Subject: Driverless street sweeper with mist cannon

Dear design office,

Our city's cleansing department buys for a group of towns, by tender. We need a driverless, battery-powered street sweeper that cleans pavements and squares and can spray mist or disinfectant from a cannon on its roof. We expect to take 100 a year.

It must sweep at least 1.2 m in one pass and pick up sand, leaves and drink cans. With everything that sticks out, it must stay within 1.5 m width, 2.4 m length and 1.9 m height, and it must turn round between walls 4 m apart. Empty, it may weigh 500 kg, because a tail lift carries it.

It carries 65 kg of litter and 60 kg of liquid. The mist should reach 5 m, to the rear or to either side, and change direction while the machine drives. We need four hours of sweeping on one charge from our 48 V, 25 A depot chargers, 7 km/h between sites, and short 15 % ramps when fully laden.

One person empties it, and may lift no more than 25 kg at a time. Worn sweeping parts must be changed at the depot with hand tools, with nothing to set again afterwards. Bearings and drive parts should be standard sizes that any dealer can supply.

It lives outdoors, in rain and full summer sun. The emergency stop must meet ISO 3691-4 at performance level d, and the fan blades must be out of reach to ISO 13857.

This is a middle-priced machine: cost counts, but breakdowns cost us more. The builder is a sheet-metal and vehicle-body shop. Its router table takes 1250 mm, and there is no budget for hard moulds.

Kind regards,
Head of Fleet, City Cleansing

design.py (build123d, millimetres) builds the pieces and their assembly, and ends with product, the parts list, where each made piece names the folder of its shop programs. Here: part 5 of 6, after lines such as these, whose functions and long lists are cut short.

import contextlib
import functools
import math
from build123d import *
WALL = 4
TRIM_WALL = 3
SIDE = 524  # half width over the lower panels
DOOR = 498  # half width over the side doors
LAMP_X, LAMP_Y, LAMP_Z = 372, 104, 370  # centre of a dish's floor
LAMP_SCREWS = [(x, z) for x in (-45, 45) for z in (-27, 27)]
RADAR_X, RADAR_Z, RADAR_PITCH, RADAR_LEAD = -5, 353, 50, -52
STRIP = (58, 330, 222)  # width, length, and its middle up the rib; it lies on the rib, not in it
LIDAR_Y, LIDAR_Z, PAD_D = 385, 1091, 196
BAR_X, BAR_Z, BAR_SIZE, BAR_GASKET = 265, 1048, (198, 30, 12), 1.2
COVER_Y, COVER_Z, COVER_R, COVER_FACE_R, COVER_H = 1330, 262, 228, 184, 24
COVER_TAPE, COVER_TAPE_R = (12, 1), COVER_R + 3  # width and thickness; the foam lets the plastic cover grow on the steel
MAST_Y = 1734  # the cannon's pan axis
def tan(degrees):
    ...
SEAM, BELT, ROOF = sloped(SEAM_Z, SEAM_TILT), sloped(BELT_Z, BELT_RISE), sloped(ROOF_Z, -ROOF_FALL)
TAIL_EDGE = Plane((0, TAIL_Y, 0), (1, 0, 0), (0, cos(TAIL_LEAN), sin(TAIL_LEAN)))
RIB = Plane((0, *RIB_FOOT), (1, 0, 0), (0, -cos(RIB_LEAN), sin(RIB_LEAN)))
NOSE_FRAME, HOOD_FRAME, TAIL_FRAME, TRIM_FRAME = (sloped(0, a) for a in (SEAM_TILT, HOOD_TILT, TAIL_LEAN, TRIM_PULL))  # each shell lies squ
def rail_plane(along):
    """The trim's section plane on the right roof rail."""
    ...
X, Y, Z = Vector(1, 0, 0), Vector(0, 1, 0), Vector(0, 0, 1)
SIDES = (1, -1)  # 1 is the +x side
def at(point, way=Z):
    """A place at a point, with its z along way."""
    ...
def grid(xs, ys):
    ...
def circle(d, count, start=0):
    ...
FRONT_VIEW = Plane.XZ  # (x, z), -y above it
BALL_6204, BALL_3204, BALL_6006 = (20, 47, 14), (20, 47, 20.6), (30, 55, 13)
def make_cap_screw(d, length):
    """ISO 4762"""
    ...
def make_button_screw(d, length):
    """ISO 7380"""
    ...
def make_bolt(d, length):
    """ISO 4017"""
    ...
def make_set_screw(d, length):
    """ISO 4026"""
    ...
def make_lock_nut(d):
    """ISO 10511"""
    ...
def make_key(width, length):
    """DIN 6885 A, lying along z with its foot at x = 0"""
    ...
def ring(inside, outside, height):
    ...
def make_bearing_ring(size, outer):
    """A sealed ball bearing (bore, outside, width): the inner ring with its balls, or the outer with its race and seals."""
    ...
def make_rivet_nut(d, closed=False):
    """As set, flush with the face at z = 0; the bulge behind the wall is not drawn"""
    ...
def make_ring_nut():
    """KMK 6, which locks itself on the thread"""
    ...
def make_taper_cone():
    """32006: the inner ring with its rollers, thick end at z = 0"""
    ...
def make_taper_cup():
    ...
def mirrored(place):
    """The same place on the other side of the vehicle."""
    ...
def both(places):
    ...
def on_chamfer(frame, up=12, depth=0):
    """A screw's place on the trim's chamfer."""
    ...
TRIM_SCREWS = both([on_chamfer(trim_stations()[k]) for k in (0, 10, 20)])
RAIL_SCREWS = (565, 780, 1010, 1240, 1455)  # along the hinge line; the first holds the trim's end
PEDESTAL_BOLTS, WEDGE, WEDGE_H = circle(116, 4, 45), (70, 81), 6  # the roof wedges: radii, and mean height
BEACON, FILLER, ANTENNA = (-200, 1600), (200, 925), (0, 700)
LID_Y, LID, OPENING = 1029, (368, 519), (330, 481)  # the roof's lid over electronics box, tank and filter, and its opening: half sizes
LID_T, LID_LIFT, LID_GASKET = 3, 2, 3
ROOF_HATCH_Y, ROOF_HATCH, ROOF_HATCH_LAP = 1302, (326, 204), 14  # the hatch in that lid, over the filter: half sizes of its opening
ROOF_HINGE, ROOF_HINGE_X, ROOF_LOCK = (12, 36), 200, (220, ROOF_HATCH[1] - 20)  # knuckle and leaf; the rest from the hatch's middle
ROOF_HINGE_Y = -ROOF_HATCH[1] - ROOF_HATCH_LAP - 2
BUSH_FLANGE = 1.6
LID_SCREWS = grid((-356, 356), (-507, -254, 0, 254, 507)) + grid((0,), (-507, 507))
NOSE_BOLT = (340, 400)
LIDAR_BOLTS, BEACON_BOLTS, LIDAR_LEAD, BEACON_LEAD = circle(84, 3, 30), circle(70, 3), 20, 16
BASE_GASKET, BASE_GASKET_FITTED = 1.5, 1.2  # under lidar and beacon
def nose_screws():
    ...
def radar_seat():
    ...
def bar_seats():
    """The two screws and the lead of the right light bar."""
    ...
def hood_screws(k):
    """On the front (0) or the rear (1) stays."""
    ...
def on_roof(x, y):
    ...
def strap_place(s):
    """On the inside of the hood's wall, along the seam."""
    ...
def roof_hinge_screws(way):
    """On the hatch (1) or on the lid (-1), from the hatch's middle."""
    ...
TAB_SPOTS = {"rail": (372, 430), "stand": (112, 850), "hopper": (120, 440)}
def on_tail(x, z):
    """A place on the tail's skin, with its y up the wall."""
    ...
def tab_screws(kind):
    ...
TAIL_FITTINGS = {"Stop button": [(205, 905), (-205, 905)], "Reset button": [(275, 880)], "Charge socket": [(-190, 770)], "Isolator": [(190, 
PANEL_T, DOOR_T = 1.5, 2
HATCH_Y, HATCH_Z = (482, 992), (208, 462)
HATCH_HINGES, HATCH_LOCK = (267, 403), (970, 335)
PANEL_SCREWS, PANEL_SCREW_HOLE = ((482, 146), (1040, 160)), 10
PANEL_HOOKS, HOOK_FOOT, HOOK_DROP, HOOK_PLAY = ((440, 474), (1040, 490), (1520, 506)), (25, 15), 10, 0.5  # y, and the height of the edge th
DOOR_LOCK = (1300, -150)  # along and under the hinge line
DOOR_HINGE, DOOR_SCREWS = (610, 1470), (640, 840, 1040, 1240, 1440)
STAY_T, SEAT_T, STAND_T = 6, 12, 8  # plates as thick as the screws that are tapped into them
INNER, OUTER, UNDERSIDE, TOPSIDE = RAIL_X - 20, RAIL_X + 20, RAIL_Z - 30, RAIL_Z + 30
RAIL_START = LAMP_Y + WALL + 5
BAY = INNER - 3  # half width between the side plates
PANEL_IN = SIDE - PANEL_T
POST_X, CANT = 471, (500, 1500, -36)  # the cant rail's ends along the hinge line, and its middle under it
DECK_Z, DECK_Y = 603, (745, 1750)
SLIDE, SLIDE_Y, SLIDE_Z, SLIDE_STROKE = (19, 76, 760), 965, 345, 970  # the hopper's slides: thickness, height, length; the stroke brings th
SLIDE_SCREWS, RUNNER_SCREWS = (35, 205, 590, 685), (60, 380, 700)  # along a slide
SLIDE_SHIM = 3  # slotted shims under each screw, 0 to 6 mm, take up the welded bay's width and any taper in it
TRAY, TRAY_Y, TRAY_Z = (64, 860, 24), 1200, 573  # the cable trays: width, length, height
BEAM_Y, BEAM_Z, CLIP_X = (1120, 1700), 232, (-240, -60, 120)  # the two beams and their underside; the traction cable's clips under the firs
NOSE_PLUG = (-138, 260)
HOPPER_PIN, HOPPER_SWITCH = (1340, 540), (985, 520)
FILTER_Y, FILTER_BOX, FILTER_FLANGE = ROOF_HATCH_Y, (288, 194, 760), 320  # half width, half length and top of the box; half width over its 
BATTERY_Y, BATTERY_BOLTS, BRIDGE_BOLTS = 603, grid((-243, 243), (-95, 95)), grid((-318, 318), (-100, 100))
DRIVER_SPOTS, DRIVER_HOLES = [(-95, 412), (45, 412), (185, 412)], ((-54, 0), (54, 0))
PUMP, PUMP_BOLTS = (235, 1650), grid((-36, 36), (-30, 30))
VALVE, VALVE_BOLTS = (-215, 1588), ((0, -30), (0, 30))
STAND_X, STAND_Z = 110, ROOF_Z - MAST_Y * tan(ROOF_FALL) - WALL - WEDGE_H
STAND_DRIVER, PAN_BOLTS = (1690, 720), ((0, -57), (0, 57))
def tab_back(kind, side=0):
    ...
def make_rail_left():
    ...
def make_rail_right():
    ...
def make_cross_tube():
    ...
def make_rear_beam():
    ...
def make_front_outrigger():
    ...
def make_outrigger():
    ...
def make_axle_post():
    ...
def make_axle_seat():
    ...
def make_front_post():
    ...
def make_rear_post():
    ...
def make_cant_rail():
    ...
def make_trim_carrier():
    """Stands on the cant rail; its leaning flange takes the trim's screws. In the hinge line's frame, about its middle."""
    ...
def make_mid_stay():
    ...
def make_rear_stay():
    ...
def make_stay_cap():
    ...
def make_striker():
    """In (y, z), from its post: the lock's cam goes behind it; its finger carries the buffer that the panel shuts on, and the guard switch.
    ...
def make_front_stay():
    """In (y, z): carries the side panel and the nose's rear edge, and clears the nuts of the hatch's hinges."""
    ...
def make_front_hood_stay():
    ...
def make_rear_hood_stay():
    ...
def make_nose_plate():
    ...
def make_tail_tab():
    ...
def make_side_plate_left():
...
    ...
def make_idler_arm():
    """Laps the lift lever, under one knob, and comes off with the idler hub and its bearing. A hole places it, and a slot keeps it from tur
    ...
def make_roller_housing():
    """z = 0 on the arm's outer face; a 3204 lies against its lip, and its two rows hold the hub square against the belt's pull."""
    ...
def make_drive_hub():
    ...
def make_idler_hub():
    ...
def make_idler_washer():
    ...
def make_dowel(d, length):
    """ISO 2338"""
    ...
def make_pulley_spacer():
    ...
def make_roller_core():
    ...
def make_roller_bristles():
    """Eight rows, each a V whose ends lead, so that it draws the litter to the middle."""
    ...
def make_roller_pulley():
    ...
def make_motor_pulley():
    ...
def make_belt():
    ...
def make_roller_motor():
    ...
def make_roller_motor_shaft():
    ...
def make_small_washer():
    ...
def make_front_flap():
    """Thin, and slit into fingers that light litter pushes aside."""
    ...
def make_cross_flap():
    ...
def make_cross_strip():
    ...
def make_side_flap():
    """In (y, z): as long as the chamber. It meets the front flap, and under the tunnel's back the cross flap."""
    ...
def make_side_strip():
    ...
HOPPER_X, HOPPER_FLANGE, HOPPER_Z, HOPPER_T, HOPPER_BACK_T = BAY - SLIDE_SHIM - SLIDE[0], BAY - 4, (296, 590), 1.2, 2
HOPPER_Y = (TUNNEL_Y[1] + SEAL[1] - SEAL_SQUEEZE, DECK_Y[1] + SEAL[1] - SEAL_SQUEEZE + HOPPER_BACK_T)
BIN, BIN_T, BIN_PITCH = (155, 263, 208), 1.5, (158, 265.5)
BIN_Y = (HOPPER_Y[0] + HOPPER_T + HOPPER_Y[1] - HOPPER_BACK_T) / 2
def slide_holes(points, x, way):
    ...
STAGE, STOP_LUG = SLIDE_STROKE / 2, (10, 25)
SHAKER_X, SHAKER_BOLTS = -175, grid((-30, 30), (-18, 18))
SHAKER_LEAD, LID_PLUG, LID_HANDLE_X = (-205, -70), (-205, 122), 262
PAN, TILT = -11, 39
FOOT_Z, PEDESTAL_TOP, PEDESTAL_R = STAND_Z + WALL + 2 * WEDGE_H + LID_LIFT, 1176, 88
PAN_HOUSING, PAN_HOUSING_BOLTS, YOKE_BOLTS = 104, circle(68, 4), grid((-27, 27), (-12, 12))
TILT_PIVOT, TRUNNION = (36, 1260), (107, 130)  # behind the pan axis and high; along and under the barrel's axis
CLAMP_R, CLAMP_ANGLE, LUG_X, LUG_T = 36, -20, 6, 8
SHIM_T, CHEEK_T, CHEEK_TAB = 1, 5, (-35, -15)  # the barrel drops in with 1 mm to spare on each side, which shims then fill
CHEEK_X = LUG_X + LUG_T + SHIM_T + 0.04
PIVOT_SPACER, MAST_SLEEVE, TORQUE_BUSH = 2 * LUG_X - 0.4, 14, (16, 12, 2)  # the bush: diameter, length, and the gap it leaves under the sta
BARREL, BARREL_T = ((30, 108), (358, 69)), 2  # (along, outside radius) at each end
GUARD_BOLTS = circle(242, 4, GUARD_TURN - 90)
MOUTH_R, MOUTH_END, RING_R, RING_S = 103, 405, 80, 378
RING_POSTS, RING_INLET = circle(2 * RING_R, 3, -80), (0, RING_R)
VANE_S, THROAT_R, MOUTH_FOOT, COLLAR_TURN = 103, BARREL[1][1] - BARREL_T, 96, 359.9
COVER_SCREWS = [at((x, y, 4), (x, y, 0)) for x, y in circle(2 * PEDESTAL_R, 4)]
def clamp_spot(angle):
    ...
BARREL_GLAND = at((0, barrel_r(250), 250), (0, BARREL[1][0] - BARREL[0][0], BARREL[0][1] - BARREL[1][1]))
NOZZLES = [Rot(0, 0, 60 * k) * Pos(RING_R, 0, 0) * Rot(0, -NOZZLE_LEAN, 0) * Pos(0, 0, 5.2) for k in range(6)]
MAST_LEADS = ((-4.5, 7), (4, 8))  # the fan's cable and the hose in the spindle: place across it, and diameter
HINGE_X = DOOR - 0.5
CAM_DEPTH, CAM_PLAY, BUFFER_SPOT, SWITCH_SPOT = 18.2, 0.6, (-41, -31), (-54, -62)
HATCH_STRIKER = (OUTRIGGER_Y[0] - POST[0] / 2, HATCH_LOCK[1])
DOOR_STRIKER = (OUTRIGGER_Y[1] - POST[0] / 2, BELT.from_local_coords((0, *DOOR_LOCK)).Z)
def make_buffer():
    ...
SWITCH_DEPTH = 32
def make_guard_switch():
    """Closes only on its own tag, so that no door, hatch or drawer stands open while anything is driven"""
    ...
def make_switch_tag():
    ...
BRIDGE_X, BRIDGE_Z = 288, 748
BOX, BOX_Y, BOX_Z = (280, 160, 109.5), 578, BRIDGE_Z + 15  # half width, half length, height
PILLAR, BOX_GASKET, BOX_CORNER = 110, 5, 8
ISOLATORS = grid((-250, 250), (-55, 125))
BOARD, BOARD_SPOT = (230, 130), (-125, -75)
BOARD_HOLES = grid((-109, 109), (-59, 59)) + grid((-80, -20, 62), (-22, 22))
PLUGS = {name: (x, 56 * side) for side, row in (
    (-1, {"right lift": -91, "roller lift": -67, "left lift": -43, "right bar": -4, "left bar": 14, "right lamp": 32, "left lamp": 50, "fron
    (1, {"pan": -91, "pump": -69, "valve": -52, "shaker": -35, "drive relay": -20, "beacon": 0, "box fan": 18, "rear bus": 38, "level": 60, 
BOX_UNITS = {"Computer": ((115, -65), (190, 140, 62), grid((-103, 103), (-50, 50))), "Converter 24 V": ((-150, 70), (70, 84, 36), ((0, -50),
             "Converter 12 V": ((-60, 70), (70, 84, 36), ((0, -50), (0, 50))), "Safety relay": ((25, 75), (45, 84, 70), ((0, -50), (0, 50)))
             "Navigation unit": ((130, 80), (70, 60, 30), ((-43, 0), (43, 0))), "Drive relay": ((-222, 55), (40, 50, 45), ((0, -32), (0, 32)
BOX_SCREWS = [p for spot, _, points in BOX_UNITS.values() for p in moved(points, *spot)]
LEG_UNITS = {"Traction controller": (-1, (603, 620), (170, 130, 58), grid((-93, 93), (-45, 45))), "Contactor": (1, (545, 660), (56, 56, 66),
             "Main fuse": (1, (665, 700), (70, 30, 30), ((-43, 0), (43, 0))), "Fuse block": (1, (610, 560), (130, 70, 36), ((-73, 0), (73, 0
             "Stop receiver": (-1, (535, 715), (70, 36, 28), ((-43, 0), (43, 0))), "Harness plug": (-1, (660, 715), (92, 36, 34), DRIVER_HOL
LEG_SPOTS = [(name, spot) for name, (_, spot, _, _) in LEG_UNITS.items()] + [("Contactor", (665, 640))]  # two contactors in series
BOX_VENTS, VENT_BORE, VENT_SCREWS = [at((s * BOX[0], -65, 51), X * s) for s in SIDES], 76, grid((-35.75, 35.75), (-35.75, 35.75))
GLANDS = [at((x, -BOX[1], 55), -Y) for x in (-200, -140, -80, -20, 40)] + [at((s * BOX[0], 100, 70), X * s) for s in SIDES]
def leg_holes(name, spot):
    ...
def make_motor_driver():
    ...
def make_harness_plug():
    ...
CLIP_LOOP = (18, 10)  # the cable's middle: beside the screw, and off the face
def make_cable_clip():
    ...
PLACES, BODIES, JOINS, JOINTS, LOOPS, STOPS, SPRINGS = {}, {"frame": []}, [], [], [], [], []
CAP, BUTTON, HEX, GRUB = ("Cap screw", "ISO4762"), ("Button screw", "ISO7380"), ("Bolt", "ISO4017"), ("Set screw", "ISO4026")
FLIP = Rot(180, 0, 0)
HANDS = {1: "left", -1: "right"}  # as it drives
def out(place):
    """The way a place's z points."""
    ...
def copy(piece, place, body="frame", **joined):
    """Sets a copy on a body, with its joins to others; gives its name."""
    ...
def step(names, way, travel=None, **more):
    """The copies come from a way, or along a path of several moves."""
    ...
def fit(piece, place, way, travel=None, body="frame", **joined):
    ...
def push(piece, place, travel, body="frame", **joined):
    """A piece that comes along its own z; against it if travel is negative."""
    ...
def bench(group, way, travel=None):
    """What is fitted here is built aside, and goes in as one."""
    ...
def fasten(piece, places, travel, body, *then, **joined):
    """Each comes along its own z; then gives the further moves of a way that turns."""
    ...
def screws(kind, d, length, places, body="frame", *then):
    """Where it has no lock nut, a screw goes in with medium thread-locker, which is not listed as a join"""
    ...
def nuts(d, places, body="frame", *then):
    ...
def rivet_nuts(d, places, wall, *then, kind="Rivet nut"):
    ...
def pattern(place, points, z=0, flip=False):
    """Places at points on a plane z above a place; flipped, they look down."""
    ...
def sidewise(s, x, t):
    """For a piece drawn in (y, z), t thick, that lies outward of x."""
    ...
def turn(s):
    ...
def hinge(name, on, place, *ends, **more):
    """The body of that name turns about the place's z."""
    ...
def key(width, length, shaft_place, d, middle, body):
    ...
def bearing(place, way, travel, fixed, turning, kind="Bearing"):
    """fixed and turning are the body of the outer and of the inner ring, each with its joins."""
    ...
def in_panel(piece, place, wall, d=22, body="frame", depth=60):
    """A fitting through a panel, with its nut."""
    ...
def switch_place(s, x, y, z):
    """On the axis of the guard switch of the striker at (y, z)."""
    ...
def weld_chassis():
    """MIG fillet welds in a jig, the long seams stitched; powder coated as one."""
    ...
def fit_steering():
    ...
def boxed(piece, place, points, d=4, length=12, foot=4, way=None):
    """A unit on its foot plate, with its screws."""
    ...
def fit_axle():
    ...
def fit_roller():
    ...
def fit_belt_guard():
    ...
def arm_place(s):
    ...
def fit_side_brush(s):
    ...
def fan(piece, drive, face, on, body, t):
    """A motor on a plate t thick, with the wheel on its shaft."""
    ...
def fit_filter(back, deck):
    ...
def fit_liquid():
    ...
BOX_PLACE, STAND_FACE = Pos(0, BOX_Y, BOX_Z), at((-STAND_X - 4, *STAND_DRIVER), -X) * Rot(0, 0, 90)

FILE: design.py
def fit_electrics():
    boxed("Battery", Pos(0, BATTERY_Y, TOPSIDE + 3), BATTERY_BOLTS, 6, 16)
    with bench("bridge", Z, 500):
        bridge = push("Bridge", Pos(), 50)
        rivet_nuts(4, [p for unit_spot in LEG_SPOTS for p in leg_holes(*unit_spot)], bridge, kind="Closed rivet nut")
        fasten("Rubber mount", pattern(Pos(0, BOX_Y), ISOLATORS, BRIDGE_Z), 14, "frame")
        nuts(6, pattern(Pos(0, BOX_Y), ISOLATORS, BRIDGE_Z - 3, True))
    screws(CAP, 6, 16, pattern(Pos(0, BATTERY_Y), BRIDGE_BOLTS, TOPSIDE + 6))
    for name, spot in LEG_SPOTS:
        s, _, _, points = LEG_UNITS[name]
        boxed(name, at((s * BRIDGE_X, *spot), X * s), points, way=[X * s * 10, Z * 400] if name == "Stop receiver" else None)
    with bench("electronics", Z, 300):
        box = push("Electronics box", BOX_PLACE, 50)
        fasten("Box corner", pattern(BOX_PLACE, grid(*((BOX_CORNER / 2 - half, half - BOX_CORNER / 2) for half in BOX[:2]))), 120, "frame", weld=box)  # TIG
        rivet_nuts(4, pattern(BOX_PLACE, BOX_SCREWS, 3), box, kind="Closed rivet nut")
        for place in GLANDS:
            in_panel("Gland", BOX_PLACE * place, 3, 25, depth=12)
        for piece, vent in zip(("Box fan", "Box filter"), BOX_VENTS):
            boxed(piece, BOX_PLACE * vent, VENT_SCREWS, 4, 16)
            nuts(4, pattern(BOX_PLACE * vent, VENT_SCREWS, -3, True))
        for name, (spot, _, points) in BOX_UNITS.items():
            boxed(name, BOX_PLACE * Pos(*spot, 3), points)
        board = BOX_PLACE * Pos(*BOARD_SPOT, 13)
        fasten("Board pillar", pattern(board, BOARD_HOLES, -10), 10, "frame")
        push("Controller board", board, 150)
        screws(CAP, 3, 6, pattern(board, BOARD_HOLES, 1.6))
    fasten("Lid pillar", pattern(BOX_PLACE, ISOLATORS, 3), 120, "frame")
    top = 3 + PILLAR
    with bench("box lid", Z, 200):
        lid = push("Box lid", BOX_PLACE * Pos(0, 0, top + 1.5) * FLIP, 50)
        push("Box gasket", BOX_PLACE * Pos(0, 0, top - BOX_GASKET), -50, glue=lid)
    fasten("Panel washer", pattern(BOX_PLACE, ISOLATORS, top + 1.5), 5, "frame")
    fasten("Knob", pattern(BOX_PLACE, ISOLATORS, top + 1.5 + 1.6), 18, "frame")
    boxed("Motor driver", STAND_FACE, DRIVER_HOLES, 4, 10)
    drive = Pos(0, MAST_Y, STAND_Z - STAND_T - TORQUE_BUSH[2])
    bushes = pattern(drive, PAN_BOLTS, TORQUE_BUSH[2], True)
    with bench("pan drive", [-Z * 20, Y * 300]):
        step([case := copy("Pan gearmotor", drive), copy("Pan gearmotor hub", drive * Rot(0, 0, PAN), "pan")], Z, 50)
        for place in bushes:
            push("Torque bush", place, -20, press=case)
    fasten("Panel washer", [p * Pos(0, 0, TORQUE_BUSH[1]) for p in bushes], 50, "frame")
    screws(CAP, 6, 20, [p * Pos(0, 0, TORQUE_BUSH[1] + 1.6) for p in bushes], "frame", -Z * 100, Y * 300)


def shell_screws(places):
    """Large washers spread the screws' load on the plastic."""
    fasten("Panel washer", places, 5, "frame")
    screws(BUTTON, 6, 12, [place * Pos(0, 0, 1.6) for place in places])


def fit_shell():
    for s, plate in zip(SIDES, ("Nose plate-1", "Nose plate-2")):
        push("Grommet", at((s * LAMP_X, RAIL_START, LAMP_Z), Y), 8, press=plate)
    with bench("hood", Z, 650):
        hood = fit("Hood", HOOD_FRAME.location, Z, 50)
        rear = fit("Rear hood", HOOD_FRAME.location, HOOD_FRAME.y_dir, 50, glue=hood)
        for s in SIDES:
            push("Hood strap", strap_place(s), 30, glue=[hood, rear])
        for shell, ahead in ((hood, True), (rear, False)):
            rivet_nuts(5, pattern(on_roof(0, LID_Y), [(x, y) for x, y in LID_SCREWS if (y < -OPENING[1]) == ahead]), shell, kind="Closed rivet nut")
        for s in SIDES:
            push("Lock keeper", on_roof(s * ROOF_LOCK[0], LID_Y) * Pos(0, OPENING[1] + 18, -WALL) * FLIP, 20, glue=rear)
        push("Roof wedge", Pos(0, MAST_Y, STAND_Z) * turn(-1), -20, glue=rear)
        push("Rib strip", RIB.location * Pos(0, STRIP[2]), 20, glue=hood)
        lidar = Pos(0, LIDAR_Y, LIDAR_Z)
        push("Lidar gasket", lidar, 20)
        step([copy(piece, lidar * Pos(0, 0, BASE_GASKET_FITTED)) for piece in ("Lidar", "Lidar cap")], Z, 50)
        screws(CAP, 5, 12, pattern(lidar, LIDAR_BOLTS, -WALL, True))
        for s, hand in HANDS.items():
            seats = [p if s > 0 else mirrored(p) for p in bar_seats()]
            fit(f"Bar gasket {hand}", Pos(), out(seats[2]), 50, glue=hood)
            step([bar := copy(f"Light bar {hand}", Pos()), *(copy(f"{colour} arrows {hand}", Pos(), glue=bar) for colour in ("White", "Amber"))], out(seats[2]), 50)  # the arrows are windows of the bar
            screws(BUTTON, 4, 20, [p * Pos(0, 0, BAR_SIZE[2] - 3) for p in seats[:2]])
            nuts(4, [p * Pos(0, 0, -WALL - 0.05) * FLIP for p in seats[:2]])
        push("Beacon gasket", on_roof(*BEACON), 20)
        push("Beacon", on_roof(*BEACON) * Pos(0, 0, BASE_GASKET_FITTED), 50)
        screws(CAP, 5, 12, pattern(on_roof(*BEACON), BEACON_BOLTS, -WALL, True))
    shell_screws(hood_screws(0))
    sliding = [p * Pos(0, 0, 0.2) for p in hood_screws(1)]
    fasten("Shell bush", sliding, 6, "frame")
    screws(BUTTON, 6, 12, [p * Pos(0, 0, BUSH_FLANGE) for p in sliding])
    roof = on_roof(0, LID_Y)
    top, hatch = roof * Pos(0, 0, LID_LIFT + LID_T), "filter hatch"
    opening = top * Pos(0, ROOF_HATCH_Y - LID_Y)
    skin = opening * Pos(0, 0, LID_LIFT + LID_T)
    knuckles = [skin * at((s * ROOF_HINGE_X, ROOF_HINGE_Y, ROOF_HINGE[0] / 2), X) for s in SIDES]
    with bench("roof lid", out(roof), 150):
        lid = push("Roof lid", roof * Pos(0, 0, LID_LIFT), 50)
        push("Lid gasket", roof * Pos(0, 0, LID_LIFT - LID_GASKET), -20, glue=lid)
        in_panel("Antenna", top * Pos(ANTENNA[0], ANTENNA[1] - LID_Y), LID_T)
        in_panel("Filler", top * Pos(FILLER[0], FILLER[1] - LID_Y), LID_T, 44, depth=130)
        with bench(hatch, out(roof), 50):
            leaf = push("Filter hatch", skin * Pos(0, 0, -LID_T), 50, hatch)
            push("Hatch gasket", skin * Pos(0, 0, -LID_T - LID_GASKET), -20, hatch, glue=leaf)
            for place in knuckles:
                step(pair := [copy("Roof hinge", place), copy("Roof hinge leaf", place, hatch)], out(roof), 30)
            screws(BUTTON, 4, 12, pattern(skin, roof_hinge_screws(1), 2.5), hatch)
            nuts(4, pattern(skin, roof_hinge_screws(1), -LID_T, True), hatch)
        screws(BUTTON, 4, 16, pattern(skin, roof_hinge_screws(-1), 2.5))
        nuts(4, pattern(opening, roof_hinge_screws(-1), -LID_T, True))
    fasten("Lid bush", pattern(top, LID_SCREWS), 8, "frame")
    screws(BUTTON, 5, 16, pattern(top, LID_SCREWS, BUSH_FLANGE))
    for s, hand in HANDS.items():
        lock(f"{hand} roof lock", skin * Pos(s * ROOF_LOCK[0], ROOF_LOCK[1]) * Rot(0, 0, 90), LID_T, hatch, -Z * 165, X * s * 500, way=s)
    hinge(hatch, "frame", knuckles[0], 0, 110, holds_by=pair, after={f"{hand} roof lock": 90 for hand in HANDS.values()})
    for k, s in enumerate(SIDES, 1):
        push("Nose pad", at((s * PANEL_IN, *NOSE_BOLT), X * s), 10, glue=f"Front stay-{k}")
    with bench("nose", -Y, 500):
        nose = fit("Nose", NOSE_FRAME.location, Z, 50)
        rivet_nuts(5, [place * Pos(0, 0, -TRIM_WALL - 0.1) for place in TRIM_SCREWS], nose)
        push("Radar", radar_seat(), 50)
        screws(CAP, 5, 12, pattern(radar_seat(), [(s * RADAR_PITCH / 2, 0) for s in SIDES], -WALL - 0.32, True))
    screws(BUTTON, 5, 12, nose_screws())
    for s in SIDES:
        lamp = at((s * LAMP_X, LAMP_Y, LAMP_Z), -Y)
        step([copy("Headlamp", lamp), copy("Headlamp lens", lamp)], -Y, 150)
        screws(BUTTON, 4, 20, pattern(lamp, LAMP_SCREWS, 9))
    fit("Shoulder trim", TRIM_FRAME.location, [-Y * 25 + Z * 25, Z * 700])
    for hand in HANDS.values():
        fit(f"Roof rail {hand}", Pos(), Z, 300)
    screws(BUTTON, 5, 12, TRIM_SCREWS + both([on_chamfer(rail_plane(y), 22) for y in RAIL_SCREWS]))
    with bench("tail", TAIL_EDGE.z_dir, 500):
        fit("Tail", TAIL_FRAME.location, Z, 50)
        for piece, spots in TAIL_FITTINGS.items():
            for spot in spots:
                in_panel(piece, on_tail(*spot), WALL + 0.3)
    shell_screws(tab_screws("rail") + tab_screws("stand"))


def lock(name, place, wall, on, *then, way=1):
    """A quarter-turn lock; its cam points along the place's x, and opens about its z, or against it."""
    step(pair := [copy("Lock", place, on), copy("Lock handle", place, name)], out(place), 40)
    fasten("Panel nut M22", [place * Pos(0, 0, -wall) * FLIP], 25, on, *then)
    fit("Lock cam", place * Pos(0, 0, -CAM_DEPTH - 3), [-out(place) * 10, *then] if then else -out(place), 20, name)
    screws(BUTTON, 5, 8, [place * Pos(0, 0, -CAM_DEPTH - 3) * FLIP], name, *then)
    hinge(name, on, place if way > 0 else place * FLIP, 0, 90, holds_by=pair)


def fit_side(s):
    hand, hatch, door = HANDS[s], f"{HANDS[s]} hatch", f"{HANDS[s]} door"
    knuckles = [Plane((s * (SIDE + 4.5), HATCH_Y[0], z), Y, -Z * s).location for z in HATCH_HINGES]
    leaves = lambda dy, x: [at((s * x, HATCH_Y[0] + dy, z + dz), X * s) for z in HATCH_HINGES for dz in (-22, 22)]
    with bench(f"{hand} panel", [Z * (HOOK_DROP + 1), X * s * 100]):
        panel = push(f"Side panel {hand}", Pos(), 50)
        for piece, (y, z) in zip(("Panel hook", "Mid hook", "Panel hook"), PANEL_HOOKS):
            fit(piece, Plane((s * PANEL_IN, y - s * PANEL_T / 2, z), -X * s, Y * s).location, -X * s, 30, weld=panel)  # spot welds
        flange = Pos(s * (PANEL_IN - COVER_TAPE[1]), COVER_Y) * turn(s) * Pos(0, -COVER_Y)
        tape = fit("Cover tape", flange, -X * s, 60, glue=panel)
        fit("Wheel cover", flange, -X * s, 60, glue=tape)
        with bench(hatch, X * s, 100):
            leaf = push("Hatch", at((s * PANEL_IN, HATCH_Y[0], HATCH_LOCK[1]), X * s), 50, hatch)
            push("Switch tag", switch_place(s, PANEL_IN, *HATCH_STRIKER) * FLIP, 10, hatch, glue=leaf)
            for place in knuckles:
                step(pair := [copy("Hatch hinge", place), copy("Hatch hinge leaf", place, hatch)], X * s, 30)
            screws(BUTTON, 4, 10, leaves(14, SIDE + 2.5), hatch)
            nuts(4, [p * FLIP for p in leaves(14, PANEL_IN)], hatch)
        screws(BUTTON, 4, 10, leaves(-14, SIDE + 2.5))
        nuts(4, [p * FLIP for p in leaves(-14, PANEL_IN)])
    shell_screws([at((s * SIDE, y, z), X * s) for y, z in PANEL_SCREWS])
    lock(f"{hatch} lock", at((s * SIDE, *HATCH_LOCK), X * s), PANEL_T, hatch, -Y * 100, -Z * 400, way=s)
    hinge(hatch, "frame", knuckles[0], 0, 120, holds_by=pair, after={f"{hatch} lock": 90})
    line = BELT.location * Pos(s * HINGE_X, DOOR_SCREWS[2])
    step(pair := [copy("Door hinge", line * turn(s)), copy("Door hinge leaf", line * turn(s), door)], X * s, 60)
    on_hinge = lambda x, z: [at(BELT.from_local_coords((s * x, y, z)), X * s) for y in DOOR_SCREWS]
    screws(BUTTON, 4, 6, on_hinge(POST_X + 17, CANT[2]))
    with bench(door, X * s, 100):
        leaf = fit(f"Side door {hand}", Pos(), X * s, 100, door)
        push("Switch tag", switch_place(s, DOOR - DOOR_T, *DOOR_STRIKER) * FLIP, 10, door, glue=leaf)
    screws(BUTTON, 4, 6, on_hinge(DOOR, -17), door)
    lock(f"{door} lock", at(BELT.from_local_coords((s * DOOR, *DOOR_LOCK)), X * s), DOOR_T, door, -Y * 205, -Z * 900, way=s)
    hinge(door, "frame", line * at((0, 0, 0), -Y * s), 0, 100, holds_by=pair, after={f"{door} lock": 90})


MAST = Pos(0, MAST_Y, 0) * Rot(0, 0, PAN)
TRUNNION_PLACE = MAST * Pos(0, *TILT_PIVOT) * Rot(TILT, 0, 0)
BARREL_PLACE = TRUNNION_PLACE * Pos(0, -TRUNNION[0], TRUNNION[1]) * Rot(-90, 0, 0)

def fit_cannon():
    foot, spindle, barrel = Pos(0, MAST_Y, FOOT_Z), MAST * Pos(0, 0, FOOT_Z + 8), BARREL_PLACE
    wedge = push("Roof wedge", foot * Pos(0, 0, -LID_LIFT) * Rot(0, 180, 0), -50, glue="Rear hood-1")
    push("Mast gasket", foot * Pos(0, 0, -LID_LIFT), 20, glue=wedge)
    fasten("Mast sleeve", pattern(foot, PEDESTAL_BOLTS, STAND_Z - FOOT_Z), 30, "frame")
    with bench("mast", Z, 120):
        housing = push("Pan housing", foot * Pos(0, 0, 8), 50)
        for z, way in ((0, -Z), (PAN_HOUSING - 13, Z)):
            bearing(spindle * Pos(0, 0, z), way, 30, ("frame", {"press": housing}), ("pan", {"press": "Pan spindle-1"} if z else {}), "Pan bearing")
        push("Pan spindle", spindle, 250, "pan")
        push("Ring nut", spindle * FLIP, 100, "pan")
        key(8, 36, spindle, 28, -56, "pan")
        push("Pan foot", foot, -120)
        screws(BUTTON, 6, 20, pattern(foot, PAN_HOUSING_BOLTS, 0, True))
    screws(CAP, 8, 35, pattern(foot, PEDESTAL_BOLTS, 8))
    push("Pedestal", foot, 200)
    screws(BUTTON, 4, 10, [foot * p for p in COVER_SCREWS])
    with bench("yoke", Z, 50):
        base = push("Yoke base", MAST * Pos(0, 0, PEDESTAL_TOP), 50, "pan")
        cheeks = [fit("Yoke cheek", MAST * sidewise(s, CHEEK_X, CHEEK_T) * Pos(*TILT_PIVOT), Z, 50, "pan", weld=base) for s in SIDES]
    push("Mast grommet", MAST * Pos(0, 0, PEDESTAL_TOP + 5), 150, "pan", press=base)
    screws(CAP, 6, 12, pattern(MAST, YOKE_BOLTS, PEDESTAL_TOP + 5), "pan")
    with bench("barrel", out(TRUNNION_PLACE), 150):
        with bench("barrel weldment", Z, 50):  # TIG
            with bench("motor spider", Z, 50):
                disc = push("Motor disc", barrel * Pos(0, 0, VANE_S - 3), 50, "tilt")
                vanes = [fit("Vane", barrel * Rot(0, 0, a) * Plane.XZ.offset(-1.5).location, out(barrel), 100, "tilt", weld=disc) for a in (0, 90, 180, 270)]
            cone = push("Barrel", barrel, 200, "tilt", weld=vanes)
            flange = push("Barrel flange", barrel * Pos(0, 0, BARREL[0][0]), 400, "tilt", weld=cone)
            push("Mouth", barrel, 100, "tilt", weld=cone)
            push("Intake collar", barrel, -50, "tilt", weld=flange)
            for s in SIDES:
                fit("Barrel lug", TRUNNION_PLACE * sidewise(s, LUG_X, LUG_T), -out(TRUNNION_PLACE), 100, "tilt", weld=cone)
        fan("Cannon impeller", "Cannon motor", barrel * Pos(0, 0, VANE_S), "tilt", "cannon fan", 3)
        push("Grommet", barrel * BARREL_GLAND, 20, "tilt", press=cone)
        fasten("Guard spacer", pattern(barrel, GUARD_BOLTS, BARREL[0][0], True), 30, "tilt")
        push("Finger screen", barrel * Pos(0, 0, 3), -50, "tilt")
        push("Guard", barrel, -50, "tilt")
        fasten("Guard washer", pattern(barrel, GUARD_BOLTS, 0, True), 5, "tilt")
        screws(BUTTON, 5, 45, pattern(barrel, GUARD_BOLTS, -1.2, True), "tilt")
        nuts(5, pattern(barrel, GUARD_BOLTS, BARREL[0][0] + BARREL_T), "tilt")
        push("Throat screen", barrel * Pos(0, 0, BARREL[1][0] + 2 * BARREL_T), 100, "tilt")
        ring = barrel * Pos(0, 0, RING_S)
        with bench("nozzle ring", out(barrel), 100):  # TIG
            hoop = push("Nozzle ring", ring, 50, "tilt")
            for place in [ring * p for p in NOZZLES] + pattern(ring, [RING_INLET], -5, True):
                push("Nozzle boss", place, 20, "tilt", weld=hoop)
            for place in pattern(ring, RING_POSTS, -15):
                push("Ring post", place, -20, "tilt", weld=hoop)
        for place, (x, y) in zip(pattern(ring, RING_POSTS, -18, True), RING_POSTS):
            screws(BUTTON, 4, 10, [place], "tilt", (ring * Pos(x, y)).position - ring.position)
        fasten("Nozzle", [ring * p * Pos(0, 0, 14) for p in NOZZLES], 10, "tilt")
        push("Hose fitting", ring * Pos(*RING_INLET, -19) * FLIP, 8, "tilt")
    across = MAST * Pos(0, *TILT_PIVOT)
    fit("Pivot spacer", across * at((-PIVOT_SPACER / 2, 0, 0), X), [-out(TRUNNION_PLACE) * 60, Y * 300], body="pan")
    for s in SIDES:
        fit("Yoke shim", across * at((s * (CHEEK_X - SHIM_T), 0, 0), X * s), Plane(MAST).y_dir, 100, "pan")
        fit("Yoke shim", across * at((s * (LUG_X + LUG_T), *clamp_spot(CLAMP_ANGLE)), X * s), Plane(MAST).y_dir, 100, "tilt")
    outside = CHEEK_X + CHEEK_T
    screws(HEX, 10, 55, [across * at((outside, 0, 0), X)], "pan")
    nuts(10, [across * at((-outside, 0, 0), -X)], "pan")
    levers = [push("Clamp lever", across * at((s * outside, *clamp_spot(CLAMP_ANGLE)), X * s), 20, "tilt") for s in SIDES]
    hinge("pan", "frame", MAST, -90 - PAN, 90 - PAN)
    hinge("tilt", "pan", across * at((0, 0, 0), X), -TILT, 45 - TILT, holds_by=[levers[0], cheeks[0]])


def fit_hopper():
    with bench("hopper", Y, 1000):
        with bench("hopper weldment", Z, 50):  # TIG
            tub = push("Hopper tub", Pos(), 50, "hopper")
            ends = [fit(piece, FRONT_VIEW.offset(-y).location, way, 50, "hopper", weld=tub)
                    for piece, y, way in (("Hopper front", HOPPER_Y[0] + HOPPER_T, -Y), ("Hopper back", HOPPER_Y[1], Y))]
            push("Hopper catch", at((HOPPER_X, *HOPPER_PIN), X), 50, "hopper", weld=tub)
            for k, s in enumerate(SIDES):
                horn = fit("Fascia horn", sidewise(s, TAB_SPOTS["hopper"][0] - 1.5, 3), Y, 50, "hopper", weld=ends[1])
                push("Fascia tab", tab_back("hopper", k).location, 50, "hopper", weld=horn)
        push("Switch tag", at((HOPPER_X, *HOPPER_SWITCH), X), 10, "hopper", glue=tub)
        slides = [Plane((s * HOPPER_X, SLIDE_Y, SLIDE_Z), X * s, Y).location for s in SIDES]
        for s, place in zip(SIDES, slides):
            step(members := [copy("Hopper slide", place), copy("Slide middle", place, "hopper slide"), copy("Hopper runner", place, "hopper")], X * s, 50)
            screws(BUTTON, 6, 8, [place * p for p in slide_holes(RUNNER_SCREWS, -HOPPER_T, -X)], "hopper")
        for k in range(12):  # three rows of four
            place = Pos((k % 4 - 1.5) * BIN_PITCH[0], BIN_Y + (k // 4 - 1) * BIN_PITCH[1], HOPPER_Z[0] + HOPPER_T)
            with bench(f"bin {k + 1}", Z, 350):  # TIG
                trough = push("Bin", place, 50, "hopper", rests=tub)
                for s in SIDES:
                    fit("Bin end", place * turn(s) * Pos(BIN[0] / 2, 0, 0), X * s, 50, "hopper", weld=trough)
        fit("Hopper fascia", Pos(), Y, 100, "hopper")
        for s in SIDES:
            push("Pull handle", on_tail(s * TAB_SPOTS["hopper"][0], TAB_SPOTS["hopper"][1]) * Pos(0, 0, 0.02), 50, "hopper")
        screws(BUTTON, 6, 20, [p * Pos(0, 0, 8) for p in tab_screws("hopper")], "hopper")
    step([copy("Slide shim", sidewise(s, BAY - SLIDE_SHIM, SLIDE_SHIM) * Pos(SLIDE_Y + v, SLIDE_Z)) for s in SIDES for v in SLIDE_SCREWS], -Z, 100)
    screws(BUTTON, 6, 12, [place * p for place in slides for p in slide_holes(SLIDE_SCREWS, INNER - HOPPER_X, X)])
    pin = at((INNER + 12, *HOPPER_PIN), X)  # behind the left door
    step(pair := [copy("Plunger", pin), copy("Plunger pin", pin, "hopper pin")], X, 250)
    JOINTS.append({"name": "hopper pin", "type": "slide", "on": "frame", "moves": "hopper pin", "at": pin.position, "axis": X, "range": [0, 6], "holds_by": pair})
    after = {"hopper pin": 6}
    for name, carrier, stop in (("hopper slide", "frame", members[:2]), ("hopper", "hopper slide", members[1:])):
        JOINTS.append({"name": name, "type": "slide", "on": carrier, "moves": name, "at": [0, HOPPER_Y[1], HOPPER_Z[0]], "axis": Y, "range": [0, STAGE], "after": after})
        STOPS.extend({"joint": name, "at": end, "between": stop} for end in (0, STAGE))
        after = after | {name: STAGE}


def put_together():
    back, deck = weld_chassis()
    fit_steering()
    fit_axle()
    fit_roller()
    for s in SIDES:
        fit_side_brush(s)
    fit_belt_guard()
    fit_filter(back, deck)
    fit_liquid()
    fit_electrics()
    fit_shell()
    fit_hopper()
    for s in SIDES:
        fit_side(s)
    fit_cannon()


def placed(name, piece):
    return [place * piece for place in PLACES[name]]


# ---------------------------------------------------------------- cables and hoses
def on(body, *points):
    return [(body, p) for p in points]


def spots(piece, k, *points):
    """Points of a piece's k-th copy."""
    return [(PLACES[piece][k] * Pos(*p)).position for p in points]


def cable(d, finish, *way):
    """Straight runs between points, with a round bend at each; a point lies on the frame unless it names its body."""
    bodies, points = zip(*((p[0], Vector(p[1])) if isinstance(p[0], str) else ("frame", Vector(p)) for p in (q if not isinstance(q, Vector) else tuple(q) for q in way)))
    ways, runs = [(b - a).normalized() for a, b in zip(points, points[1:])], [(b - a).length for a, b in zip(points, points[1:])]
    through = [(bodies[0], points[0], ways[0])]
    for k in range(1, len(points) - 1):
        reach = min((3 * d + 8) * tan(ways[k - 1].get_angle(ways[k]) / 2) + 3, runs[k - 1] * (0.48 if k > 1 else 0.9), runs[k] * (0.48 if k < len(runs) - 1 else 0.9))
        through += [(bodies[k], points[k] - ways[k - 1] * reach, ways[k - 1]), (bodies[k], points[k] + ways[k] * reach, ways[k])]
    return {"d": d, "finish": finish, "through": [*through, (bodies[-1], points[-1], ways[-1])]}


def harness():
    red, black, grey, hose, filled = "red rubber", "black rubber", "grey rubber", "blue plastic", {}

    def gland(k):
        """The next free hole of a gland's insert, from inside the box outward."""
        n = filled[k] = filled.get(k, -1) + 1
        x, y = ([(0, 0)] + circle(12.5, 8))[n]
        return spots("Gland", k, (x, y, -30), (x, y, 60))

    def plug(name, height=46):
        return spots("Controller board", 0, (*PLUGS[name], 10), (*PLUGS[name], height))

    def lead(name, k, *way, d=4):
        """From a plug of the board, out through a gland."""
        inside, outside = gland(k)
        behind = [inside + Y * 50 + Z * 36, inside + Y * 50] if k < 5 else [inside]
        return cable(d, grey, *plug(name, 78), *behind, outside, *way)

    def back(piece, k, depth, clear=45):
        return spots(piece, k, (0, 0, -depth - clear), (0, 0, -depth))

    def top(piece, k, x, y, height, clear=30):
        return spots(piece, k, (x, y, height), (x, y, height + clear))

    def tray(x, d, end=1600):
        """Along the floor of a cable tray."""
        return [(x, y, TRAY_Z + 2 + d / 2) for y in (800, end)]

    def down(x, d, end=1600):
        """From a gland in the box's side into the tray."""
        return [(x, 720, 760), *tray(x, d, end)]

    def guard(k, y):
        """Into the back of a guard switch."""
        return spots("Guard switch", k, (y, 0, -SWITCH_DEPTH - 45), (y, 0, -SWITCH_DEPTH))

    nose, lid, tail, hood = ((lambda x, y=0, k=k: top("Harness plug", k, x, y, 34, 36)) for k in range(4))  # the harness comes in at x < 0, but at x > 0 on the nose's
    drivers = top("Motor driver", 0, 0, 0, 34)[0].Z  # the height of the front drivers' plugs
    clip = (BEAM_Y[0] - CLIP_LOOP[0], BEAM_Z - CLIP_LOOP[1])
    isolator, barrel = lambda x: spots("Isolator", 0, (x, 0, -110), (x, 0, -55)), lambda *points: on("tilt", *((BARREL_PLACE * Pos(*p)).position for p in points))
    drip_loop = ((0, 1170), (0, 1222), (62, 1222), (105, 1188), (165, 1188))
    mast = lambda x: [(x, MAST_Y, 875), (x, MAST_Y, 950), *on("pan", *((MAST * Pos(x, y, z)).position for y, z in drip_loop))]
    power = [
        cable(10, red, (180, 502, 710), (180, 450, 710), (385, 450, 710), (385, 645, 700), (318, 645, 700)),
        cable(10, red, (318, 685, 700), (357, 685, 700), *tray(357, 10), (357, 1680, 720), *isolator(6)),
        cable(10, red, *isolator(-6)[::-1], (369, 1690, 705), *tray(369, 10)[::-1], (405, 720, 660), (405, 533, 660), (354, 533, 660)),
        cable(10, red, (354, 557, 660), (390, 557, 660), (390, 653, 640), (354, 653, 640)),
        cable(10, red, (354, 677, 640), (418, 677, 640), (418, 632, 582), (324, 632, 582)),
        cable(6, red, (330, 525, 632), (330, 525, 600), (330, 500, 530), (330, 560, 500), (308, 590, 490), (308, 590, 525)),
        cable(10, black, (-180, 502, 710), (-180, 440, 710), (308, 440, 640), (308, 470, 560), (308, 545, 560)),
        cable(8, black, (-120, 475, 660), (-120, 430, 660), (-395, 430, 690), (-395, 640, 670), (-356, 750, 660), *tray(-356, 8), (-356, 1690, 720), *back("Charge socket", 0, 35)),
        cable(15, black, (324, 590, 545), (385, 590, 545), (385, 430, 600), (-395, 430, 600), (-395, 560, 600), (-346, 560, 600)),
        cable(16, black, (-346, 660, 590), (-400, 660, 590), (-394, 1085, 589), (-495, clip[0], 589), (-495, clip[0], 205), (-330, clip[0], 205), (-280, *clip), (200, *clip),
              (200, 1200, 215), (200, 1290, 240), (200, 1370, 240), (200, 1405, 215)),
        cable(11, black, (324, 615, 575), (365, 615, 575), (365, 425, 560), (215, 425, 560), (215, 425, drivers)),
        *(cable(11, black, (x - 30, 425, drivers), (x - 30, 425, 560), (x - 110, 425, 560), (x - 110, 425, drivers)) for x, _ in DRIVER_SPOTS[1:]),
        cable(8, black, (324, 650, 560), (380, 650, 560), (380, 720, 590), *tray(380, 8, 1470), (380, 1530, 720), (330, 1590, 720), (-190, 1590, 720), (-190, 1690, 690), (-148, 1690, 690)),
        cable(6, black, (324, 635, 545), (345, 635, 545), (345, 725, 590), (345, 745, 760), *gland(5)[::-1], (-105, 660, 850), (-150, 660, 850), (-150, 660, 802)),
        cable(5, black, *top("Converter 24 V", 0, 20, -20, 36, 36), *top("Converter 12 V", 0, -20, -20, 36, 36)[::-1]),
        cable(5, black, *top("Converter 24 V", 0, 0, -30, 36, 40), *plug("supply", 66)[::-1]),
        cable(6, black, *plug("drive relay", 66), *top("Drive relay", 0, 0, -12, 45, 31)[::-1]),
        cable(4, black, *top("Converter 12 V", 0, 20, -30, 36, 52), *top("Computer", 0, -70, 50, 62, 26)[::-1]),
        cable(4, grey, *top("Computer", 0, 15, 60, 62, 26), *top("Navigation unit", 0, 0, -10, 30, 58)[::-1])]
    motors = [
        cable(8, black, (185, 390, drivers), (185, 390, 720), (185, 288, 720)),
        cable(11, black, (45, 390, drivers), (45, 390, 545), (300, 385, 545), (300, 380, 350), (90, 470, 350), *on("swing", (90, 535, 325), (154, 535, 325))),
        *(cable(6, black, (-95 + 20 * s, 390, drivers), (-95 + 20 * s, 390, 575), (s * 400, 385, 575), (s * 400, 310, 470), (s * 400, 310, 370),
                *on(f"{hand} swivel", *((arm_place(s) * Pos(0, y, 42)).position for y in (-215, -258)))) for s, hand in HANDS.items()),
        cable(7, black, (-148, 1705, 745), (-200, 1705, 745), (-200, 1600, 850), *lid(-30, 8)[::-1]),
        cable(7, black, *lid(30, 8), (-197, FILTER_Y + 60, 930), (-120, FILTER_Y, 930), (-44, FILTER_Y, 930)),
        cable(7, black, (-148, 1675, 745), (-180, 1675, 745), (-180, 1715, 875), (-80, 1715, 875), *mast(MAST_LEADS[0][0]), *barrel((0, 125, 255), (0, 60, 247), (0, 30, 233)))]
    signals = []
    for s, hand in HANDS.items():
        k, seat = 1 + s, [p if s > 0 else mirrored(p) for p in bar_seats()][2]
        signals += [
            lead(f"{hand} lamp", k, (NOSE_PLUG[0] + 8 * s, 330, 640), *nose(30, -8 * s)[::-1]),
            cable(4, grey, *nose(-30, -8 * s), (s * 100 - 100, 125, 560), (s * 315, 190, 540), (s * 315, 190, LAMP_Z), (s * LAMP_X, 150, LAMP_Z), (s * LAMP_X, LAMP_Y, LAMP_Z)),
            lead(f"{hand} bar", k, (-350 + 6 * s, 370, 790), (-358, 600, 745 + 4 * s), *hood(-30, 8 * s)[::-1]),
            cable(4, grey, *hood(30, 8 * s), (-375, 560, 960 + 4 * s), (s * 200, 440, 990), (seat * Pos(0, 0, -60)).position, (seat * Pos(0, 0, BAR_GASKET)).position),
            lead(f"{hand} lift", k, (s * 400, 345, 600), (s * 481, 369, 530), *on(f"{hand} lift case", (s * 481, 369, 458)), d=6)]
    stop = [
        cable(5, grey, *plug("relay", 78), *top("Safety relay", 0, -12, -15, 70, 18)[::-1]),
        cable(6, grey, *top("Safety relay", 0, 10, 20, 70, 20), *gland(5), *down(396, 6, 1620), (396, 1690, 690), (260, 1745, 705), *tail(-30, -8)[::-1]),
        cable(5, grey, *tail(30, -8), (215, 1700, 850), *back("Stop button", 0, 45)),
        cable(5, grey, *spots("Stop button", 0, (0, 6, -45), (0, 6, -90)), (130, 1715, 903), (-130, 1715, 903), *back("Stop button", 1, 45)),
        cable(4, grey, *tail(38, 0), (250, 1700, 840), *back("Reset button", 0, 35)),
        cable(5, grey, *top("Safety relay", 0, -10, 20, 70, 20), *gland(6), (-365, 560, 770), *top("Stop receiver", 0, 0, 0, 28, 40)[::-1]),
        cable(5, grey, *top("Safety relay", 0, 0, -30, 70, 18), (-20, 500, 830), *gland(3), (345, 370, 760), (345, 545, 730), (330, 545, 688)),
        cable(5, grey, *top("Safety relay", 0, 12, -30, 70, 24), (-12, 500, 836), *gland(3), (355, 376, 770), (355, 585, 735), (330, 606, 699), (330, 645, 660)),
        cable(5, grey, *top("Safety relay", 0, 12, -15, 70, 24), (-200, 490, 850), *gland(0), (-385, 350, 745), (-385, 630, 675), (-346, 630, 675)),
        cable(4, grey, *top("Safety relay", 0, -12, 0, 70, 24), *top("Drive relay", 0, 0, 12, 45, 49)[::-1]),
        cable(4, grey, *spots("Stop button", 1, (0, -7, -45), (0, -7, -85)), *spots("Charge socket", 0, (0, 7, -75), (0, 7, -35))),
        *(cable(5, grey, *top("Safety relay", 0, 10 * s, 32, 70, 20), *gland(k), (s * 412, 720, 760), (s * 428, 900, 620), (s * 428, 950, 480), *guard(1 - s, -5)) for s, k in zip(SIDES, (5, 6))),
        cable(5, grey, *guard(0, 5)[::-1], *guard(4, -5)),
        cable(5, grey, *guard(4, 5)[::-1], (425, 1100, 560), (425, 1200, 720), *guard(1, 0)),
        cable(5, grey, *guard(2, 5)[::-1], (-415, 1000, 500), (-425, 1200, 530), (-425, 1240, 720), *guard(3, 0))]
    buses = [
        lead("front bus", 3, (-375, 360, 730), (-375, 600, 660), (-346, 600, 660)),
        cable(4, grey, (-346, 580, 645), (-385, 580, 645), (-385, 405, 640), (-120, 405, 600), (-120, 405, drivers)),
        *(cable(4, grey, (x - 10, 405, drivers), (x - 10, 405, 535), (x - 130, 405, 535), (x - 130, 405, drivers)) for x, _ in DRIVER_SPOTS[1:]),
        cable(4, grey, (200, 405, drivers), (200, 405, 590), (60, 350, 610), *top("Steering encoder", 0, 6, 0, 22, 55)[::-1]),
        cable(4, grey, *top("Steering encoder", 0, -6, 0, 22, 40), *nose(18)[::-1]),
        cable(4, grey, *nose(-18), (RADAR_X + RADAR_LEAD, 100, 540), *((radar_seat() * Pos(RADAR_LEAD, 0, z)).position for z in (-60, 4))),
        cable(4, grey, *plug("rear bus", 76), *top("Computer", 0, -70, -30, 62, 24)[::-1]),
        cable(4, grey, *top("Computer", 0, -70, -10, 62, 30), *gland(6), *down(-364, 4), (-364, 1680, 700), (-200, 1690, 720), (-148, 1690, 720)),
        cable(4, grey, (-148, 1705, 710), (-175, 1705, 710), (-175, 1612, 700), (175, 1612, 700), *tail(-30, 8)[::-1]),
        cable(4, grey, *tail(30, 8), (375, 1665, 740), (405, 1660, 560), (405, 1660, 200), *back("Sonar", 0, 30)),
        cable(4, grey, *spots("Sonar", 0, (0, -6, -30), (0, -6, -70)), *back("Sonar", 1, 30, 40))]
    signals += [
        lead("roller lift", 0, (-300, 370, 560), (-300, 370, 385), (-326, 455, 385), *on("roller lift case", (-326, 455, 356)), d=6),
        cable(4, grey, *plug("box fan", 84), (220, 501, 862), *spots("Box fan", 0, (-12, 0, -45), (-12, 0, 42))),
        cable(9, grey, (40, 443, 818), (40, 350, 818), (0, LIDAR_Y, 950), *spots("Lidar", 0, (0, 0, 0))),
        cable(4, black, *top("Navigation unit", 0, 20, 15, 30, 37), *gland(5), (350, 690, 950), *back("Antenna", 0, 18, 75)),
        lead("pump", 5, *down(388, 5, 1450), (388, 1510, 760), (PUMP[0], 1700, 760), (PUMP[0], 1700, DECK_Z + 74), d=5),
        lead("valve", 6, *down(-369, 4, 1500), (-369, 1570, 760), (*VALVE, 760), (*VALVE, DECK_Z + 62)),
        lead("shaker", 6, *down(-374, 4, 1380), (-374, 1454, 835), *lid(-30, -8)[::-1]),
        cable(4, grey, *lid(30, -8), *spots("Grommet", 0, (0, 0, 70), (0, 0, -43)), (SHAKER_X, FILTER_Y + SHAKER_LEAD[1], 720), (SHAKER_X, FILTER_Y - 45, 720)),
        lead("level", 6, (-350, 900, 1030), *top("Level switch", 0, 0, 0, 12, 40)[::-1]),
        lead("beacon", 6, *down(-379, 4, 1470), (-379, 1560, 880), *back("Beacon", 0, 0, 110)),
        lead("pan", 6, *down(-385, 6, 1420), (-385, 1515, 860), (44, 1530, 973), (44, MAST_Y - 156, 973), d=6)]
    hoses = [
        cable(12, hose, *spots("Drain cock", 0, (0, 0, 30), (0, 0, 112)), (-440, 985, 130)),
        cable(12, hose, *spots("Tank fitting", 0, (0, 0, 26), (0, 0, 72)), (398, 1588, 640), (312, 1588, 645)),
        cable(8, hose, (187, 1588, 648), (-STAND_X - 10, 1588, 648), (-165, 1588, 619), (-185, 1588, 619)),
        cable(8, hose, (-245, 1588, 619), (-295, 1588, 619), (-295, 1722, 865), (-80, 1722, 865), *mast(MAST_LEADS[1][0]), *barrel((14, 135, 230), (0, 84, 300), (0, RING_R, RING_S - 37)))]
    return power + motors + stop + buses + signals + hoses


if __name__ == "__main__":
    put_together()
    assembly = Compound(children=[
        *placed("Rail left", make_rail_left()),  # Rail left
        *placed("Cross tube", make_cross_tube()),  # Cross tube
        *placed("Rail right", make_rail_right()),  # Rail right
        *placed("Steering plate", make_steering_plate()),  # Steering plate
        *placed("Stop post", make_stop_post()),  # Stop post
        *placed("Battery tray", make_battery_tray()),  # Battery tray
        *placed("Side plate left", make_side_plate_left()),  # Side plate left
        *placed("Side plate right", make_side_plate_right()),  # Side plate right
        *placed("Pin boss", make_pin_boss()),  # Pin boss
        *placed("Tunnel hood", make_tunnel_hood()),  # Tunnel hood
        *placed("Tunnel back", make_tunnel_back()),  # Tunnel back
        *placed("Rear beam", make_rear_beam()),  # Rear beam
        *placed("Cable tray", make_cable_tray()),  # Cable tray
        *placed("Deck", make_deck()),  # Deck
        *placed("Filter wall", make_filter_wall()),  # Filter wall
        *placed("Filter side", make_filter_side()),  # Filter side
        *placed("Tank stop", make_tank_stop()),  # Tank stop
        *placed("Tank wall", make_tank_wall()),  # Tank wall
        *placed("Stand leg", make_stand_leg()),  # Stand leg
        *placed("Tail tab", make_tail_tab()),  # Tail tab
        *placed("Nose plate", make_nose_plate()),  # Nose plate
        *placed("Axle post", make_axle_post()),  # Axle post
        *placed("Axle seat", make_axle_seat()),  # Axle seat
        *placed("Front outrigger", make_front_outrigger()),  # Front outrigger
        *placed("Outrigger", make_outrigger()),  # Outrigger
        *placed("Arm hanger", make_arm_hanger()),  # Arm hanger
        *placed("Lift lug", make_lift_lug()),  # Lift lug
        *placed("Front hood stay", make_front_hood_stay()),  # Front hood stay
        *placed("Rear hood stay", make_rear_hood_stay()),  # Rear hood stay
        *placed("Front post", make_front_post()),  # Front post
        *placed("Rear post", make_rear_post()),  # Rear post
        *placed("Cant rail", make_cant_rail()),  # Cant rail
        *placed("Trim carrier", make_trim_carrier()),  # Trim carrier
        *placed("Front stay", make_front_stay()),  # Front stay
        *placed("Mid stay", make_mid_stay()),  # Mid stay
        *placed("Striker", make_striker()),  # Striker
        *placed("Rear stay", make_rear_stay()),  # Rear stay
        *placed("Stay cap", make_stay_cap()),  # Stay cap
        *placed("Roller lug", make_roller_lug()),  # Roller lug
        *placed("Stand top", make_stand_top()),  # Stand top
        *placed("Rivet nut M6", make_rivet_nut(6)),  # Rivet nut M6
        *placed("Rivet nut M5", make_rivet_nut(5)),  # Rivet nut M5
        *placed("Cable clip", make_cable_clip()),  # Cable clip
        *placed("Buffer", make_buffer()),  # Buffer
        *placed("Guard switch", make_guard_switch()),  # Guard switch
        *placed("Switch tag", make_switch_tag()),  # Switch tag
        *placed("Fork crown", make_fork_crown()),  # Fork crown
        *placed("Fork leg", make_fork_leg()),  # Fork leg
        *placed("Kingpin", make_kingpin()),  # Kingpin
        *placed("Cap screw M8x20", make_cap_screw(8, 20)),  # Cap screw M8x20
        *placed("Front rim", make_front_rim()),  # Front rim
        *placed("Front tyre", make_front_tyre()),  # Front tyre
        *placed("Front axle", make_front_axle()),  # Front axle
        *placed("Bearing outer", make_bearing_ring(BALL_6204, outer=True)),  # Bearing outer
        *placed("Bearing inner", make_bearing_ring(BALL_6204, outer=False)),  # Bearing inner
        *placed("Axle spacer", make_axle_spacer()),  # Axle spacer
        *placed("Bolt M12x30", make_bolt(12, 30)),  # Bolt M12x30
        *placed("Kingpin seal", ring(40, 55, 7)),  # Kingpin seal
        *placed("Taper cone", make_taper_cone()),  # Taper cone
        *placed("Kingpin housing", make_kingpin_housing()),  # Kingpin housing
        *placed("Taper cup", make_taper_cup()),  # Taper cup
        *placed("Grease ring", ring(30.1, 54.6, 0.3)),  # Grease ring
        *placed("Ring nut", make_ring_nut()),  # Ring nut
        *placed("Key 8x28", make_key(8, 28)),  # Key 8x28
        *placed("Stop arm", make_stop_arm()),  # Stop arm
        *placed("Stop dowel", make_dowel(6, 16)),  # Stop dowel
        *placed("Kingpin sprocket", make_kingpin_sprocket()),  # Kingpin sprocket
        *placed("End washer", make_end_washer()),  # End washer
        *placed("Magnet screw", make_magnet_screw()),  # Magnet screw
        *placed("Servo stand", make_servo_stand()),  # Servo stand
        *placed("Steering servo", make_steering_servo()),  # Steering servo
        *placed("Steering servo shaft", make_steering_servo_shaft()),  # Steering servo shaft
        *placed("Cap screw M6x16", make_cap_screw(6, 16)),  # Cap screw M6x16
        *placed("Key 6x20", make_key(6, 20)),  # Key 6x20
        *placed("Servo sprocket", make_servo_sprocket()),  # Servo sprocket
        *placed("Chain", make_chain()),  # Chain
        *placed("Bolt M8x12", make_bolt(8, 12)),  # Bolt M8x12
        *placed("Steering cover", make_steering_cover()),  # Steering cover
        *placed("Steering encoder", make_steering_encoder()),  # Steering encoder
        *placed("Cap screw M4x12", make_cap_screw(4, 12)),  # Cap screw M4x12
        *placed("Lock nut M4", make_lock_nut(4)),  # Lock nut M4
        *placed("Cap screw M5x12", make_cap_screw(5, 12)),  # Cap screw M5x12
        *placed("Motor driver", make_motor_driver()),  # Motor driver
        *placed("Harness plug", make_harness_plug()),  # Harness plug
        *placed("Cap screw M4x10", make_cap_screw(4, 10)),  # Cap screw M4x10
        *placed("Transaxle", make_transaxle()),  # Transaxle
        *placed("Half shaft", make_half_shaft()),  # Half shaft
        *placed("Bolt M12x35", make_bolt(12, 35)),  # Bolt M12x35
        *placed("Rear rim", make_rear_rim()),  # Rear rim
        *placed("Rear tyre", make_rear_tyre()),  # Rear tyre
        *placed("Bolt M12x20", make_bolt(12, 20)),  # Bolt M12x20
        *placed("Roller door", make_roller_door()),  # Roller door
        *placed("Button screw M5x12", make_button_screw(5, 12)),  # Button screw M5x12
        *placed("Front flap", make_front_flap()),  # Front flap
        *placed("Cross flap", make_cross_flap()),  # Cross flap
        *placed("Cross strip", make_cross_strip()),  # Cross strip
        *placed("Button screw M5x16", make_button_screw(5, 16)),  # Button screw M5x16
        *placed("Lock nut M5", make_lock_nut(5)),  # Lock nut M5
        *placed("Side flap", make_side_flap()),  # Side flap
        *placed("Side strip", make_side_strip()),  # Side strip
        *placed("Pivot block", make_pivot_block()),  # Pivot block
        *placed("Button screw M5x20", make_button_screw(5, 20)),  # Button screw M5x20
        *placed("Swing shaft", make_swing_shaft()),  # Swing shaft
        *placed("Drive arm", make_drive_arm()),  # Drive arm
        *placed("Swing hub", make_swing_hub()),  # Swing hub
        *placed("Cap screw M8x40", make_cap_screw(8, 40)),  # Cap screw M8x40
        *placed("Set screw M8x10", make_set_screw(8, 10)),  # Set screw M8x10
        *placed("Lock nut M8", make_lock_nut(8)),  # Lock nut M8
        *placed("Lift lever", make_lift_lever()),  # Lift lever
        *placed("Lap dowel", make_dowel(LAP_DOWEL, 18)),  # Lap dowel
        *placed("Idler arm", make_idler_arm()),  # Idler arm
        *placed("Roller core", make_roller_core()),  # Roller core
        *placed("Roller bristles", make_roller_bristles()),  # Roller bristles
        *placed("Drive hub", make_drive_hub()),  # Drive hub
        *placed("Drive pin", make_dowel(8, 55)),  # Drive pin
        *placed("Roller housing", make_roller_housing()),  # Roller housing
        *placed("Roller bearing outer", make_bearing_ring(BALL_3204, outer=True)),  # Roller bearing outer
        *placed("Roller bearing inner", make_bearing_ring(BALL_3204, outer=False)),  # Roller bearing inner
        *placed("Idler washer", make_idler_washer()),  # Idler washer
        *placed("Idler hub", make_idler_hub()),  # Idler hub
        *placed("Roller motor", make_roller_motor()),  # Roller motor
        *placed("Roller motor shaft", make_roller_motor_shaft()),  # Roller motor shaft
        *placed("Bolt M6x20", make_bolt(6, 20)),  # Bolt M6x20
        *placed("Pulley spacer", make_pulley_spacer()),  # Pulley spacer

        *placed("Roller pulley", make_roller_pulley()),  # Roller pulley
        *placed("Key 5x18", make_key(5, 18)),  # Key 5x18
        *placed("Motor pulley", make_motor_pulley()),  # Motor pulley
        *placed("Small washer", make_small_washer()),  # Small washer
        *placed("Belt", make_belt()),  # Belt
        *placed("Roller actuator", make_actuator()),  # Roller actuator
        *placed("Roller actuator rod", make_actuator_rod()),  # Roller actuator rod
        *placed("Clevis pin", make_clevis_pin()),  # Clevis pin
